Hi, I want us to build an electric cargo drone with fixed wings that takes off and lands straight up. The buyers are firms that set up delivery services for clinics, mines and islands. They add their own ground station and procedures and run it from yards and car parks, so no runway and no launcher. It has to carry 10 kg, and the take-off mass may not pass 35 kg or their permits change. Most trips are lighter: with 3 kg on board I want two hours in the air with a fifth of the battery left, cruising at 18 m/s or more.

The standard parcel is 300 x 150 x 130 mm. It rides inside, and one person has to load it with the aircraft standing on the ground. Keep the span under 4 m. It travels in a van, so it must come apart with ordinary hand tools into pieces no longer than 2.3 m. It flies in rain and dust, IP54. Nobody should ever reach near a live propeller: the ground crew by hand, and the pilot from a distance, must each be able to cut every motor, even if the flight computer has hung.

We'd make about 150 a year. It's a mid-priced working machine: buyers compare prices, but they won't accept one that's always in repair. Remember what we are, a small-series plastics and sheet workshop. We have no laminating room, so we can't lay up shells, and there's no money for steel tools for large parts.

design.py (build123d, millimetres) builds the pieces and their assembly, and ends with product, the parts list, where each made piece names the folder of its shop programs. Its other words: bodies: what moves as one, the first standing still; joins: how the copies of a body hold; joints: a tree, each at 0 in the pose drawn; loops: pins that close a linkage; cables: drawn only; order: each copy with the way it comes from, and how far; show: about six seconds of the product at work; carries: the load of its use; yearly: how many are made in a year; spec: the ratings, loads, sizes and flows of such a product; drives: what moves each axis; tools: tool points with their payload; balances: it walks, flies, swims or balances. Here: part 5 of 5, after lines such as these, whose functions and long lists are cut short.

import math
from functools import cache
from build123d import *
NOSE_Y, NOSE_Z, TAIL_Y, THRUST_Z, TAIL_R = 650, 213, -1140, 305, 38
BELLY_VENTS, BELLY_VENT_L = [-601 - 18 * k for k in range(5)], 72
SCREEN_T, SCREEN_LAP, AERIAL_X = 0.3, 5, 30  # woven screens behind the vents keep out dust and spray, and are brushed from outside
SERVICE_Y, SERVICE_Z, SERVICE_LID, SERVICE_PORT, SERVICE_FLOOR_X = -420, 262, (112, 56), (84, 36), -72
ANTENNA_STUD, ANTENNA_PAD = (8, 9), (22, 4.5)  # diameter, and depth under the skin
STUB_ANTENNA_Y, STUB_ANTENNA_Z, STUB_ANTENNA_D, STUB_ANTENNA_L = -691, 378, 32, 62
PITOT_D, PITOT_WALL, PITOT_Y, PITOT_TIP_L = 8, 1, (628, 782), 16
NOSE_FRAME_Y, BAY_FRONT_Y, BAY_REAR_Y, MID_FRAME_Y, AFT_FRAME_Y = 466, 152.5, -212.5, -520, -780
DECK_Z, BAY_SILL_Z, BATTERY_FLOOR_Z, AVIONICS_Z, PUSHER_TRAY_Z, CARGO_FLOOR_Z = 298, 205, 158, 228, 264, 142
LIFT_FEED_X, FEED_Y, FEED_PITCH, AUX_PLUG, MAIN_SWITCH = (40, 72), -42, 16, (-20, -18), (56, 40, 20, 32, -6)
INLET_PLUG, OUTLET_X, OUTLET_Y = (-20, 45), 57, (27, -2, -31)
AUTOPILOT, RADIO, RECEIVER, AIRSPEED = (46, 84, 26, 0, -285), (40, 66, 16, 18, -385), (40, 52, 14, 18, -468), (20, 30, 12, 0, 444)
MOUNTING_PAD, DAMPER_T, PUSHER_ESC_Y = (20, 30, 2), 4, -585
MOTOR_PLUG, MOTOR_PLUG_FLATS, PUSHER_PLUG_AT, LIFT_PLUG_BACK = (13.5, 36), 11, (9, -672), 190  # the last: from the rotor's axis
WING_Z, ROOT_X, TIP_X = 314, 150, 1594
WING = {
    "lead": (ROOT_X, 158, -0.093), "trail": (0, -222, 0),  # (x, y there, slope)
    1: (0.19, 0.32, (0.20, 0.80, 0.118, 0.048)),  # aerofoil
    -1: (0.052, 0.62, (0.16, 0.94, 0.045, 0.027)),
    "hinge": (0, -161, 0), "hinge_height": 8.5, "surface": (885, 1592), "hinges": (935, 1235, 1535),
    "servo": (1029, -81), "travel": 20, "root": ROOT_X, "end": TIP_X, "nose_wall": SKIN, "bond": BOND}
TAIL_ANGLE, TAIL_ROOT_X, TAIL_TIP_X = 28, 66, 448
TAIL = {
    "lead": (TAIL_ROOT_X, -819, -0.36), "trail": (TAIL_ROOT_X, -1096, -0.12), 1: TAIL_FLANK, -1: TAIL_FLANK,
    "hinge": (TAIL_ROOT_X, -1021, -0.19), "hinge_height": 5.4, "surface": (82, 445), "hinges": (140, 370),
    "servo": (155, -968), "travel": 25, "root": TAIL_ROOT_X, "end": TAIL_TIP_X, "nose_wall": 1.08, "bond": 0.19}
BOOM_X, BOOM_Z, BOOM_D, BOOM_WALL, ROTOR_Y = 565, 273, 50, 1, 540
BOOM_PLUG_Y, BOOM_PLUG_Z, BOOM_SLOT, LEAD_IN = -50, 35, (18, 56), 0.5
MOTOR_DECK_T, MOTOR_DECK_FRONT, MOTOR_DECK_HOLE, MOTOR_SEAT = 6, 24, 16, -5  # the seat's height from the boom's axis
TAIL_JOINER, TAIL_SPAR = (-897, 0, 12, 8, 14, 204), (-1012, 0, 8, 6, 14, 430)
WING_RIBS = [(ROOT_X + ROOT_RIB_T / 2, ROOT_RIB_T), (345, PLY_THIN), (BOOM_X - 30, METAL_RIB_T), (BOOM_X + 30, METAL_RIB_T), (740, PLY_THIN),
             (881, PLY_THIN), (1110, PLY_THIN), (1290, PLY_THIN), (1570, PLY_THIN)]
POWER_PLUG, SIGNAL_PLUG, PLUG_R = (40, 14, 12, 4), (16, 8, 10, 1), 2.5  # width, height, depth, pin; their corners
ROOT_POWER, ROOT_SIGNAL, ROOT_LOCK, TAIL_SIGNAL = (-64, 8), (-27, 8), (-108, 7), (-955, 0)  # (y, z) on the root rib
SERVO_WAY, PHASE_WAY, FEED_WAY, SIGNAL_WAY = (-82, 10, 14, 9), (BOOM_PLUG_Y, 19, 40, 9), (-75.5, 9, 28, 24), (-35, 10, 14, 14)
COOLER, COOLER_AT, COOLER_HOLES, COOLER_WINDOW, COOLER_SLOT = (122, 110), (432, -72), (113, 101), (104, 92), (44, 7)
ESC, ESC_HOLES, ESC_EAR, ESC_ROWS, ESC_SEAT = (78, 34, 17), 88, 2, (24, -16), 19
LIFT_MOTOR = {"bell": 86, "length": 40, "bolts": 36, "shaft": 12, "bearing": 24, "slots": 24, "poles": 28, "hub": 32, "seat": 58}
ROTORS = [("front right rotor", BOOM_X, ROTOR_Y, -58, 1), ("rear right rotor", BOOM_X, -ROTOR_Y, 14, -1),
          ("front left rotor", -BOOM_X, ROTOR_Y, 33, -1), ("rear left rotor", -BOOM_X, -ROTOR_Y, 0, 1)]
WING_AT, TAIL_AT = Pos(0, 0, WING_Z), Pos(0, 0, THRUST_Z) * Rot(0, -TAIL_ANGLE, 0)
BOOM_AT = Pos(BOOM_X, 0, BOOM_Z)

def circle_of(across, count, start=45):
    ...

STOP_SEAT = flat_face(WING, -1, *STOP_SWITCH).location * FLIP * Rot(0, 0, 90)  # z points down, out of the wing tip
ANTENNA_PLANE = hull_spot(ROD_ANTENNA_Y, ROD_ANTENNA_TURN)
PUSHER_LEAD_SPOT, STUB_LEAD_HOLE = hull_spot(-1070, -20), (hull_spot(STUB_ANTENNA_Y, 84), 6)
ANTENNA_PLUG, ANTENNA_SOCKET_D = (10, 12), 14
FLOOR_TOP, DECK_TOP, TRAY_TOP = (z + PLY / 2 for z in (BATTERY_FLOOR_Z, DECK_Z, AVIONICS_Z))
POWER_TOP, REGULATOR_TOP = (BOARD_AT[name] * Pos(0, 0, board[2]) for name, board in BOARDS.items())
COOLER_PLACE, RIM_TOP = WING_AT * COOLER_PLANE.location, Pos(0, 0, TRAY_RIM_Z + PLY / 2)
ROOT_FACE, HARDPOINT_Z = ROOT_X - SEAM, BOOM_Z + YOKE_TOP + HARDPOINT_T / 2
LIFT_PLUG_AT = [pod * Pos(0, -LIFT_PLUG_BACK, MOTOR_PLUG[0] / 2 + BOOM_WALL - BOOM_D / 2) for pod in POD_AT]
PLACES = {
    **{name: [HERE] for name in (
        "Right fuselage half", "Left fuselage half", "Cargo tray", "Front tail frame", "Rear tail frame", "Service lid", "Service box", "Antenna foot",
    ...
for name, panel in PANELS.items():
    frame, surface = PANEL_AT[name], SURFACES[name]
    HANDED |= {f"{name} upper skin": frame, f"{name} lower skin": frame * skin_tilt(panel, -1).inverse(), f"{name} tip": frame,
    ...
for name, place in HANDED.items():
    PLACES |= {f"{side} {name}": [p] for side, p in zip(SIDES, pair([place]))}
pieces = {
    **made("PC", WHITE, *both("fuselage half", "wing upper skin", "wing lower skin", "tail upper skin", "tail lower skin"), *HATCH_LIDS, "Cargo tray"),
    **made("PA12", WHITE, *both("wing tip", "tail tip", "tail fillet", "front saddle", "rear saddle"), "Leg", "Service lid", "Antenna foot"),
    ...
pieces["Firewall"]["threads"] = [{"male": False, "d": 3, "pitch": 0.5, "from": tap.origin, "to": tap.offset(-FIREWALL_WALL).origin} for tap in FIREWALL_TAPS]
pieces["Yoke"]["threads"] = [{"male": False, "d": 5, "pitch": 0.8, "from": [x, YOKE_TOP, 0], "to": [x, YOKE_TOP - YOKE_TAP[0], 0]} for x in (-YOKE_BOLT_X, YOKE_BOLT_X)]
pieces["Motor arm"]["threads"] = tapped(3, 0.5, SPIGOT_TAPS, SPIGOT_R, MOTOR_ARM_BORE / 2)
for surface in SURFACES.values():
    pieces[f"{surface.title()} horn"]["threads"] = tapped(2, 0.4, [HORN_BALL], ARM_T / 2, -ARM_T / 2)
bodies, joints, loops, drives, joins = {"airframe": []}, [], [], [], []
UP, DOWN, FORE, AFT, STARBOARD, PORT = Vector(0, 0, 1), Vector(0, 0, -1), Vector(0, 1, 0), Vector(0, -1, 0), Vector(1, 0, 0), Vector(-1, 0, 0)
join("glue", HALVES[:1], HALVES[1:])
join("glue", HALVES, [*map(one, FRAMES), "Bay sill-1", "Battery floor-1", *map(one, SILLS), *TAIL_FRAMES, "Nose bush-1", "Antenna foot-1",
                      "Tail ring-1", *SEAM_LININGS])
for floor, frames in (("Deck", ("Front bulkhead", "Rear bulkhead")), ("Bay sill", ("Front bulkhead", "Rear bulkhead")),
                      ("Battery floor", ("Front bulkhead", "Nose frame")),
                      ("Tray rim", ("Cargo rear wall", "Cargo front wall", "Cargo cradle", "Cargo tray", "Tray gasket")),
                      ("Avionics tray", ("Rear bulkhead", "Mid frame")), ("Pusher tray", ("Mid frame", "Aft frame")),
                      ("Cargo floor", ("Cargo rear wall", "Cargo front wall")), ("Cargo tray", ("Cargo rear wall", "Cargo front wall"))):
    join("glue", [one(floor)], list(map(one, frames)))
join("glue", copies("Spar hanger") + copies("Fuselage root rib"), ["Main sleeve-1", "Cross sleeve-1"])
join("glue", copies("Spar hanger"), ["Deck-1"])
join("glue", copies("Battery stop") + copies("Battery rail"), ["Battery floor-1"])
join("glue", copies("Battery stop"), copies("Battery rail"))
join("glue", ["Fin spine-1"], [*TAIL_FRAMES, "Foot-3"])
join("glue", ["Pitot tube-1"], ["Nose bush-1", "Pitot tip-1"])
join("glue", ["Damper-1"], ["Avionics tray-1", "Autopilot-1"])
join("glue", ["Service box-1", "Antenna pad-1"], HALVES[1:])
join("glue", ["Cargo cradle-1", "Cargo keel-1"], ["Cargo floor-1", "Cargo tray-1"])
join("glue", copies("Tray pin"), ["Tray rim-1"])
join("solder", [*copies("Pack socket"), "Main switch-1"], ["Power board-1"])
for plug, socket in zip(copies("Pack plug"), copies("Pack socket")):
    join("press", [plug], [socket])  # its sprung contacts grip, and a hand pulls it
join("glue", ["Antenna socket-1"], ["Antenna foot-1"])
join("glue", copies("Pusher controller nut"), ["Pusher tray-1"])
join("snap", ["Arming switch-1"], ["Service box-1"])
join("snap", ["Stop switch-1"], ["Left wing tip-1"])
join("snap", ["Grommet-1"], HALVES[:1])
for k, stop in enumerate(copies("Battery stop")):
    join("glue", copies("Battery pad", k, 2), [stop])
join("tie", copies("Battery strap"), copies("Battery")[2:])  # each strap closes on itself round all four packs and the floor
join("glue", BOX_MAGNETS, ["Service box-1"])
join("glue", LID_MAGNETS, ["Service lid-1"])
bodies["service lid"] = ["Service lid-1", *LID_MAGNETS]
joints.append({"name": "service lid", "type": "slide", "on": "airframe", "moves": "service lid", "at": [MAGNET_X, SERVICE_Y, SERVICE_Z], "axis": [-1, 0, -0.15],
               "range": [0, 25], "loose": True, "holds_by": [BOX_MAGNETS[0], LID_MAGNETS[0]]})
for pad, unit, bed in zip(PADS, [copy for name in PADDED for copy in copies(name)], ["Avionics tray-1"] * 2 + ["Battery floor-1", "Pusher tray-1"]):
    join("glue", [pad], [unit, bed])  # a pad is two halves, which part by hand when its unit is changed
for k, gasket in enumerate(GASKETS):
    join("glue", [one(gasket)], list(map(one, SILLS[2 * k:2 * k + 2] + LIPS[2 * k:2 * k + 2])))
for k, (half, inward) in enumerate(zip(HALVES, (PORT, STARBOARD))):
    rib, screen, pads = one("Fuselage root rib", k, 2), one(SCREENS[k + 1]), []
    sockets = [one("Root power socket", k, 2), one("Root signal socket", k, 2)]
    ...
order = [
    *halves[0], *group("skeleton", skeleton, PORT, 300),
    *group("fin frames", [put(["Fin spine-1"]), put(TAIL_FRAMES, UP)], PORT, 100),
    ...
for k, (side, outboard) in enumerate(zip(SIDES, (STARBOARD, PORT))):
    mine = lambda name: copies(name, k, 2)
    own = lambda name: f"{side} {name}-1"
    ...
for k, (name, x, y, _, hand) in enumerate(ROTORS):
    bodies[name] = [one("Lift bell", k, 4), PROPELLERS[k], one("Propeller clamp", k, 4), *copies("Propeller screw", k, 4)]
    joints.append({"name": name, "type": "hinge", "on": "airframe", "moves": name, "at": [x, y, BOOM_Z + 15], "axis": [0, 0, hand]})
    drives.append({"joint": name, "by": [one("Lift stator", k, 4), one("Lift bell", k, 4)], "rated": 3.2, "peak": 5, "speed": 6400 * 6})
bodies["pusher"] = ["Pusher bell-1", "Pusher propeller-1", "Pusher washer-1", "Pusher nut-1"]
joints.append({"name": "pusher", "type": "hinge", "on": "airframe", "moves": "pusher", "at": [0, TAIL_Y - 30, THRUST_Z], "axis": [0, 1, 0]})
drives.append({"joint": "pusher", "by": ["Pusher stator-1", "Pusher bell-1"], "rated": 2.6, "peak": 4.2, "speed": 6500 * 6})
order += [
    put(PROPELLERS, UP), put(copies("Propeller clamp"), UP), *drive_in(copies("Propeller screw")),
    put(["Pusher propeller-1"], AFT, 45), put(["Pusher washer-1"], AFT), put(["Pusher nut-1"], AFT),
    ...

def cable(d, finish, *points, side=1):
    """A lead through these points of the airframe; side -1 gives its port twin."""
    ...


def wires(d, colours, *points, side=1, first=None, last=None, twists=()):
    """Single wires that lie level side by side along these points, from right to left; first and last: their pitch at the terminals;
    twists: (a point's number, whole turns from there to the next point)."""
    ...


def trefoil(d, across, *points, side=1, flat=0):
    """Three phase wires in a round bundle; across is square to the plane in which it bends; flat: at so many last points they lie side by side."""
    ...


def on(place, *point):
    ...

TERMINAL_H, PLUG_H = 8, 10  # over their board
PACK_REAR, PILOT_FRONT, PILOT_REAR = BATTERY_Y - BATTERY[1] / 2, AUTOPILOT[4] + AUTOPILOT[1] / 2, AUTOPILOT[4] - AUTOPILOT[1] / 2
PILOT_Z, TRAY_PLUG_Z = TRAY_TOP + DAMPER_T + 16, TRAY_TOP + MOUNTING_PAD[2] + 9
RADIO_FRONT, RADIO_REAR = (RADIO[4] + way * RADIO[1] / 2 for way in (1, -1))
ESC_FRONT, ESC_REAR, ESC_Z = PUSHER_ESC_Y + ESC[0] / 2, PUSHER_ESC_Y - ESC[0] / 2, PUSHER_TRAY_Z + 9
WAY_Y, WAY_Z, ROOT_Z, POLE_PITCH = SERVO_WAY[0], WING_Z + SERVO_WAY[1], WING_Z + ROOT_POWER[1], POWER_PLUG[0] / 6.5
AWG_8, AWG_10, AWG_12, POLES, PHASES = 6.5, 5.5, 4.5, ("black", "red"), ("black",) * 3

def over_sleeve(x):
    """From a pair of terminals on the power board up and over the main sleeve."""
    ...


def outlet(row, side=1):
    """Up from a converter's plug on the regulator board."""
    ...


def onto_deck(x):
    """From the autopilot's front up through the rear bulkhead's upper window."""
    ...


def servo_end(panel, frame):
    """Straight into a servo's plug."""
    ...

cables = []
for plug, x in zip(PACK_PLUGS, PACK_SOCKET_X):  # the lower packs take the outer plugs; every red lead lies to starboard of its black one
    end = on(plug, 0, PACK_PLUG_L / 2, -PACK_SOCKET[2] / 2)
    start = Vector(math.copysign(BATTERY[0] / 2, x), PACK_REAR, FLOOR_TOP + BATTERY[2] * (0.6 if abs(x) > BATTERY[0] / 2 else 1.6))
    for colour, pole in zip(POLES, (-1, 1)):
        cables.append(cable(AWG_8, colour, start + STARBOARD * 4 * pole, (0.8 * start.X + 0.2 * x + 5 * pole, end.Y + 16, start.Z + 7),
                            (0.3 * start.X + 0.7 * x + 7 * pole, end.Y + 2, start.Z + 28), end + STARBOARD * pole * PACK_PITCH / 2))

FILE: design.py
for side in (1, -1):
    lead = lambda *route: cables.append(cable(*route, side=side))
    loom = lambda *route, **pitches: cables.extend(wires(*route, side=side, **pitches))
    cooler, boom = (lambda *point: on(COOLER_PLACE, *point)), (lambda *point: on(BOOM_AT, *point))
    for x, row, pole in zip(LIFT_FEED_X[::-1], ESC_ROWS, (1, -1)):
        root_y, feed_y, phase_y = ROOT_POWER[0] + 10 * pole, FEED_WAY[0] + 7 * pole, PHASE_WAY[0] + 1.5 * POLE_PITCH * pole
        loom(AWG_10, POLES[::side], *over_sleeve(x), (x + 5, -5, 347), (x / 2 + 52, root_y + 22, 335), (112, root_y + 2, ROOT_Z + 2),
             (ROOT_FACE - POWER_PLUG[2], root_y, ROOT_Z), first=FEED_PITCH)
        loom(AWG_10, POLES[::side], (ROOT_X + POWER_PLUG[2], root_y, ROOT_Z), (200, feed_y + 2, ROOT_Z), (250, feed_y, ROOT_Z - 1), (WING_RIBS[1][0], feed_y, ROOT_Z - 3),
             cooler(-56, row - 10 - 2 * pole, 11), cooler(-ESC[0] / 2, row - 10, 11))
        loom(AWG_12, PHASES, cooler(ESC[0] / 2, row + 10, 11), cooler(52, row + 10, 12), (508, (COOLER_AT[1] + row + 10 + phase_y) / 2, WING_Z + 11),
             *[(BOOM_X - back, phase_y, WING_Z + z) for back, z in ((34, PHASE_WAY[1] - 0.5), (20, PHASE_WAY[1] + 1), (5, 16), (0, 6))], last=POLE_PITCH)
        plug_y, plug_z = ROTOR_Y - LIFT_PLUG_BACK, LIFT_PLUG_AT[0].position.Z - BOOM_Z
        for k, (u, v) in enumerate(circle_of(1.17 * AWG_12, 3, -90)):
            start, bend, top = BOOM_PLUG_Y + pole * POLE_PITCH * (k + 0.5), 25 - 5 * k, BOOM_PLUG_Z - POWER_PLUG[2]
            lead(AWG_12, "black", boom(0, start, top), boom(0, start + pole * 0.3 * bend, top - 0.7 * bend), boom(0, start + pole * bend, top - bend),
                 boom(u, pole * (plug_y - 120), plug_z + 4 + v), boom(u, pole * (plug_y - MOTOR_PLUG[1] / 2), plug_z + v))
        loom(AWG_12, PHASES, *[boom(0, pole * y, z) for y, z in ((plug_y + MOTOR_PLUG[1] / 2, plug_z + 0.5), (ROTOR_Y - 135, -9), (ROTOR_Y - 70, MOTOR_SEAT + 4),
                                                                 (ROTOR_Y - LIFT_MOTOR["bell"] / 2 + 3, MOTOR_SEAT + 3.5))])
    signal_in, signal_out = Vector(ROOT_FACE - SIGNAL_PLUG[2], ROOT_SIGNAL[0], ROOT_Z), Vector(ROOT_X + SIGNAL_PLUG[2], ROOT_SIGNAL[0], ROOT_Z)
    lead(3, "white", *onto_deck(15), (45, -140, 342), (82, -62, 344), (110, -33, 327), signal_in + AFT * 3)
    lead(3, "red", *outlet(0), (76, -42, 341), (104, -27, 329), signal_in + FORE * 3)
    lead(2, "white", signal_out + FORE * 4, (230, -30, ROOT_Z + 2), (WING_RIBS[1][0], SIGNAL_WAY[0], ROOT_Z + 2), cooler(-58, ESC_ROWS[0] + 10, 12),
         cooler(-ESC[0] / 2, ESC_ROWS[0] + 10, 12))
    lead(2, "white", signal_out + AFT * 4, (174, -43, 329), (192, -68, 332), (235, -80, 330), (WING_RIBS[1][0], -79, 329), cooler(-58, ESC_ROWS[1] + 10, 14),
         cooler(-ESC[0] / 2, ESC_ROWS[1] + 10, 12))
    lead(4, "white", signal_out, (178, -37, 330), (196, -60, 334), (235, -70, 333), (WING_RIBS[1][0], -69, 331), (388, -69, 333), (476, -70, 333), (510, -78, 327),
         *[(x, WAY_Y + 3, WAY_Z) for x, _ in WING_RIBS[2:6]], (945, WAY_Y - 1, WAY_Z - 5), *servo_end(WING, WING_AT))
    for colour, way, *route in (("white", -1, (15, PILOT_REAR, PILOT_Z), (15, -350, 262)), ("red", 1, *outlet(1), (52, -110, 345), (42, BAY_REAR_Y, 330), (26, -380, 304))):
        lead(3, colour, *route, (17 + 2 * way, MID_FRAME_Y, 300), (14 + 2 * way, AFT_FRAME_Y, 300), (10 + 2 * way, TAIL_JOINER[0], 292), (9 + 2 * way, -932, 301),
             *[on(TAIL_AT, x, TAIL_SIGNAL[0] + 1.6 * way, 0) for x in (30, TAIL_ROOT_X - SIGNAL_PLUG[2])])
    lead(4, "white", on(TAIL_AT, TAIL_ROOT_X + SIGNAL_PLUG[2], *TAIL_SIGNAL), on(TAIL_AT, 92, TAIL_SIGNAL[0] - 11, 0), *servo_end(TAIL, TAIL_AT))
LEAD_OUT, SWITCH_INLET = PUSHER_LEAD_SPOT.location, on(POWER_TOP, MAIN_SWITCH[3] - MAIN_SWITCH[0] / 2, MAIN_SWITCH[4], 7)
PUSHER_PLUG_ENDS = [on(PLACES["Pusher plug"][0], 0, way * MOTOR_PLUG[1] / 2, MOTOR_PLUG_FLATS / 2) for way in (1, -1)]
cables += [
    # the pusher's pair is twisted where it passes the autopilot's compass
    *wires(AWG_10, POLES, *over_sleeve(0), (0, -15, 351), (0, -130, 341), (6, BAY_REAR_Y, 328), (20, -330, 300), (18, -450, 286), (11, MID_FRAME_Y, 278),
           (10.5, ESC_FRONT, ESC_Z), first=FEED_PITCH, twists=((4, 1), (5, 2), (6, 2))),
    cable(2, "white", (-5, PILOT_REAR, PILOT_Z), (-6, -350, 258), (-10, MID_FRAME_Y, 277), (-10, ESC_FRONT, ESC_Z)),
    *trefoil(AWG_12, UP, (PUSHER_PLUG_AT[0] + 1.5, ESC_REAR, ESC_Z + 1), (PUSHER_PLUG_AT[0] + 1, ESC_REAR - 12, ESC_Z + 2), PUSHER_PLUG_ENDS[0]),
    # the pusher's leads enter its base side by side, clear of the turning bell
    *trefoil(AWG_12, -PUSHER_LEAD_SPOT.x_dir, PUSHER_PLUG_ENDS[1], (0, AFT_FRAME_Y, 284), (0, TAIL_JOINER[0], 281), (-2, TAIL_SPAR[0], 290), (-1, -1046, 301),
             on(LEAD_OUT, 0, 4, -19), on(LEAD_OUT, 0, 0, -4), on(LEAD_OUT, 0, 0, 5), on(LEAD_OUT, 0, -18, 24), on(LEAD_OUT, 0, -52, 25), on(LEAD_OUT, 0, -72, 8),
             on(LEAD_OUT, 0, -73.5, -7), flat=2),
    cable(4, "red", on(POWER_TOP, *AUX_PLUG, PLUG_H), (AUX_PLUG[0], 62, 340), (AUX_PLUG[0], 30, 349), (INLET_PLUG[0], -5, 347), (INLET_PLUG[0], -22, 337),
          on(REGULATOR_TOP, *INLET_PLUG, PLUG_H)),
    cable(3, "black", *onto_deck(0), (-30, -160, 338), (-52, -124, 342), *outlet(2, -1)[::-1]),
    cable(3, "red", *outlet(2), (54, -126, 343), (46, BAY_REAR_Y, 320), (38, -280, 274), (32, -325, 246), (22, RADIO_FRONT, TRAY_PLUG_Z)),
    cable(4, "grey", (6, PILOT_REAR, PILOT_Z - 2), (8, -340, 245), (10, RADIO_FRONT, TRAY_PLUG_Z)),
    cable(4, "grey", (0, PILOT_REAR, PILOT_Z - 6), (-10, -355, 241), (-10, -410, 241), (3, -430, 241), (6, RECEIVER[4] + RECEIVER[1] / 2, TRAY_PLUG_Z)),
    # the arming switch and the radio's kill relay, in series on the main switch's input
    *[cable(3, "red", *route, (-30 + x, BAY_REAR_Y, 332), (-18 + x, -120, 350), (-14 + x, 10, 356), (-16 + x, 58, 346), SWITCH_INLET + Vector(-13, x - 2, 6), SWITCH_INLET + FORE * x)
      for x, *route in ((-2, (SERVICE_FLOOR_X + 17, SERVICE_Y, SERVICE_Z), (-38, -412, 264), (-32, -360, 286)),
                        (2, (6, RADIO_FRONT, TRAY_PLUG_Z + 2), (2, -340, 254), (-8, -334, 276), (-20, -300, 304)))],
    cable(3, "grey", *onto_deck(-7), (-62, -140, 340), (-84, -60, 346), (-88, 4, 347), (-97, 90, 328), (-99, BAY_FRONT_Y, 313), (-104, 205, 280), (-104, 330, 236),
          (-103, 424, 218), (-90, 447, 200), (-45, 445, 174), (-AIRSPEED[0] / 2, AIRSPEED[4], FLOOR_TOP + 8)),
    # the stop switch, in the same series, through the two middle poles of the port root power plug
    cable(3, "red", on(POWER_TOP, 56, -22, PLUG_H), (56, 50, 339), (56, 20, 348), (61, -5, 347), (80, -42, 334), (112, -62, 324),
          (ROOT_FACE - POWER_PLUG[2], ROOT_POWER[0], ROOT_Z), side=-1),
    cable(3, "red", (ROOT_X + POWER_PLUG[2], ROOT_POWER[0], ROOT_Z), (176, -67.7, 323), (195, -72.5, 327), (235, -75, 326.5), (WING_RIBS[1][0], -74, 326.5),
          (388, -78, 331.5), (476, -78, 331.5), (512, -85, 325.5), *[(x, WAY_Y - 3.2, WAY_Z) for x, _ in WING_RIBS[2:]], (1580, WAY_Y - 3.2, WAY_Z),
          *[on(WING_AT * STOP_SEAT, 0, y, -14) for y in (12, 2.4)], side=-1),
    # the pitot hose is sealed into the tube's bore; the sensor takes the static pressure inside the fuselage
    cable(PITOT_D - 2 * PITOT_WALL, "white", (0, PITOT_Y[0], NOSE_Z), (0, 560, 210), (0, NOSE_FRAME_Y, 200), (0, AIRSPEED[4] + 4, 186),
          (0, AIRSPEED[4], FLOOR_TOP + MOUNTING_PAD[2] + AIRSPEED[2])),
    cable(3, "black", (32, RADIO_FRONT, TRAY_PLUG_Z), (34, -338, 252), (20, -315, 300), on(ANTENNA_PLANE.location, 0, 0, -35), on(ANTENNA_PLANE.location, 0, 0, -ANTENNA_STUD[1])),
    # the radio's wire aerial hangs out of the second belly vent
    cable(1.5, "grey", (RADIO[3] + 6, RADIO_REAR, TRAY_PLUG_Z), (RADIO[3] + 6, -430, 245), (22, -470, 262), (24, MID_FRAME_Y, 278),
          (36, -570, 268), (33, -613, 238), (AERIAL_X, BELLY_VENTS[1], 214), (AERIAL_X, BELLY_VENTS[1], 203), (AERIAL_X, BELLY_VENTS[1] + 2, 184),
          (34, BELLY_VENTS[1] - 14, 152)),
    cable(3, "black", (30, RECEIVER[4] - RECEIVER[1] / 2, TRAY_PLUG_Z), (30, -506, 252), (28, MID_FRAME_Y, 282), (18, -640, 312), (6, STUB_ANTENNA_Y + 2, 335),
          (6, STUB_ANTENNA_Y, 352), (2, STUB_ANTENNA_Y, STUB_ANTENNA_Z - ANTENNA_PLUG[1]))]


def rotors(turns):
    return {name: 360 * turns for name, *_ in ROTORS}


def steer(roll, pitch, yaw):
    return {"right aileron servo": roll, "left aileron servo": roll, "right ruddervator servo": pitch + yaw, "left ruddervator servo": yaw - pitch}


product = {
    "name": "VTOL cargo aircraft", "yearly": 150, "balances": True,
    "pieces": pieces, "bodies": bodies, "joins": joins, "joints": joints, "loops": loops, "drives": drives, "order": order, "cables": cables,
    "tools": [{"on": "Cargo floor-1", "at": [0, 0, CARGO_FLOOR_Z + 70], "payload_kg": 10}],
    "carries": [{"on": ["Cargo floor-1"], "newtons": 100}],
    "show": [{"move": rotors(4), "seconds": 1.5, "steady": True},
             {"move": {**rotors(6), "pusher": 720, **steer(0, 20, 0)}, "seconds": 1, "steady": True},
             {"move": {"pusher": 1800, **steer(22, 0, 22)}, "seconds": 1, "steady": True},
             {"move": {"pusher": 3240, **steer(-22, 0, -22)}, "seconds": 1.3, "steady": True},
             {"move": {**rotors(9), "pusher": 3600, **steer(0, 0, 0)}, "seconds": 1.2, "steady": True}],
    "spec": {"size": [3500, None, None], "grams": 25000, "volts": 44.4, "ip": 54,  # 35 kg at take-off less 10 kg of payload
             "loads": [{"on": "Motor arm-1", "newtons": 140, "way": UP}]},  # a lift rotor's full thrust
}
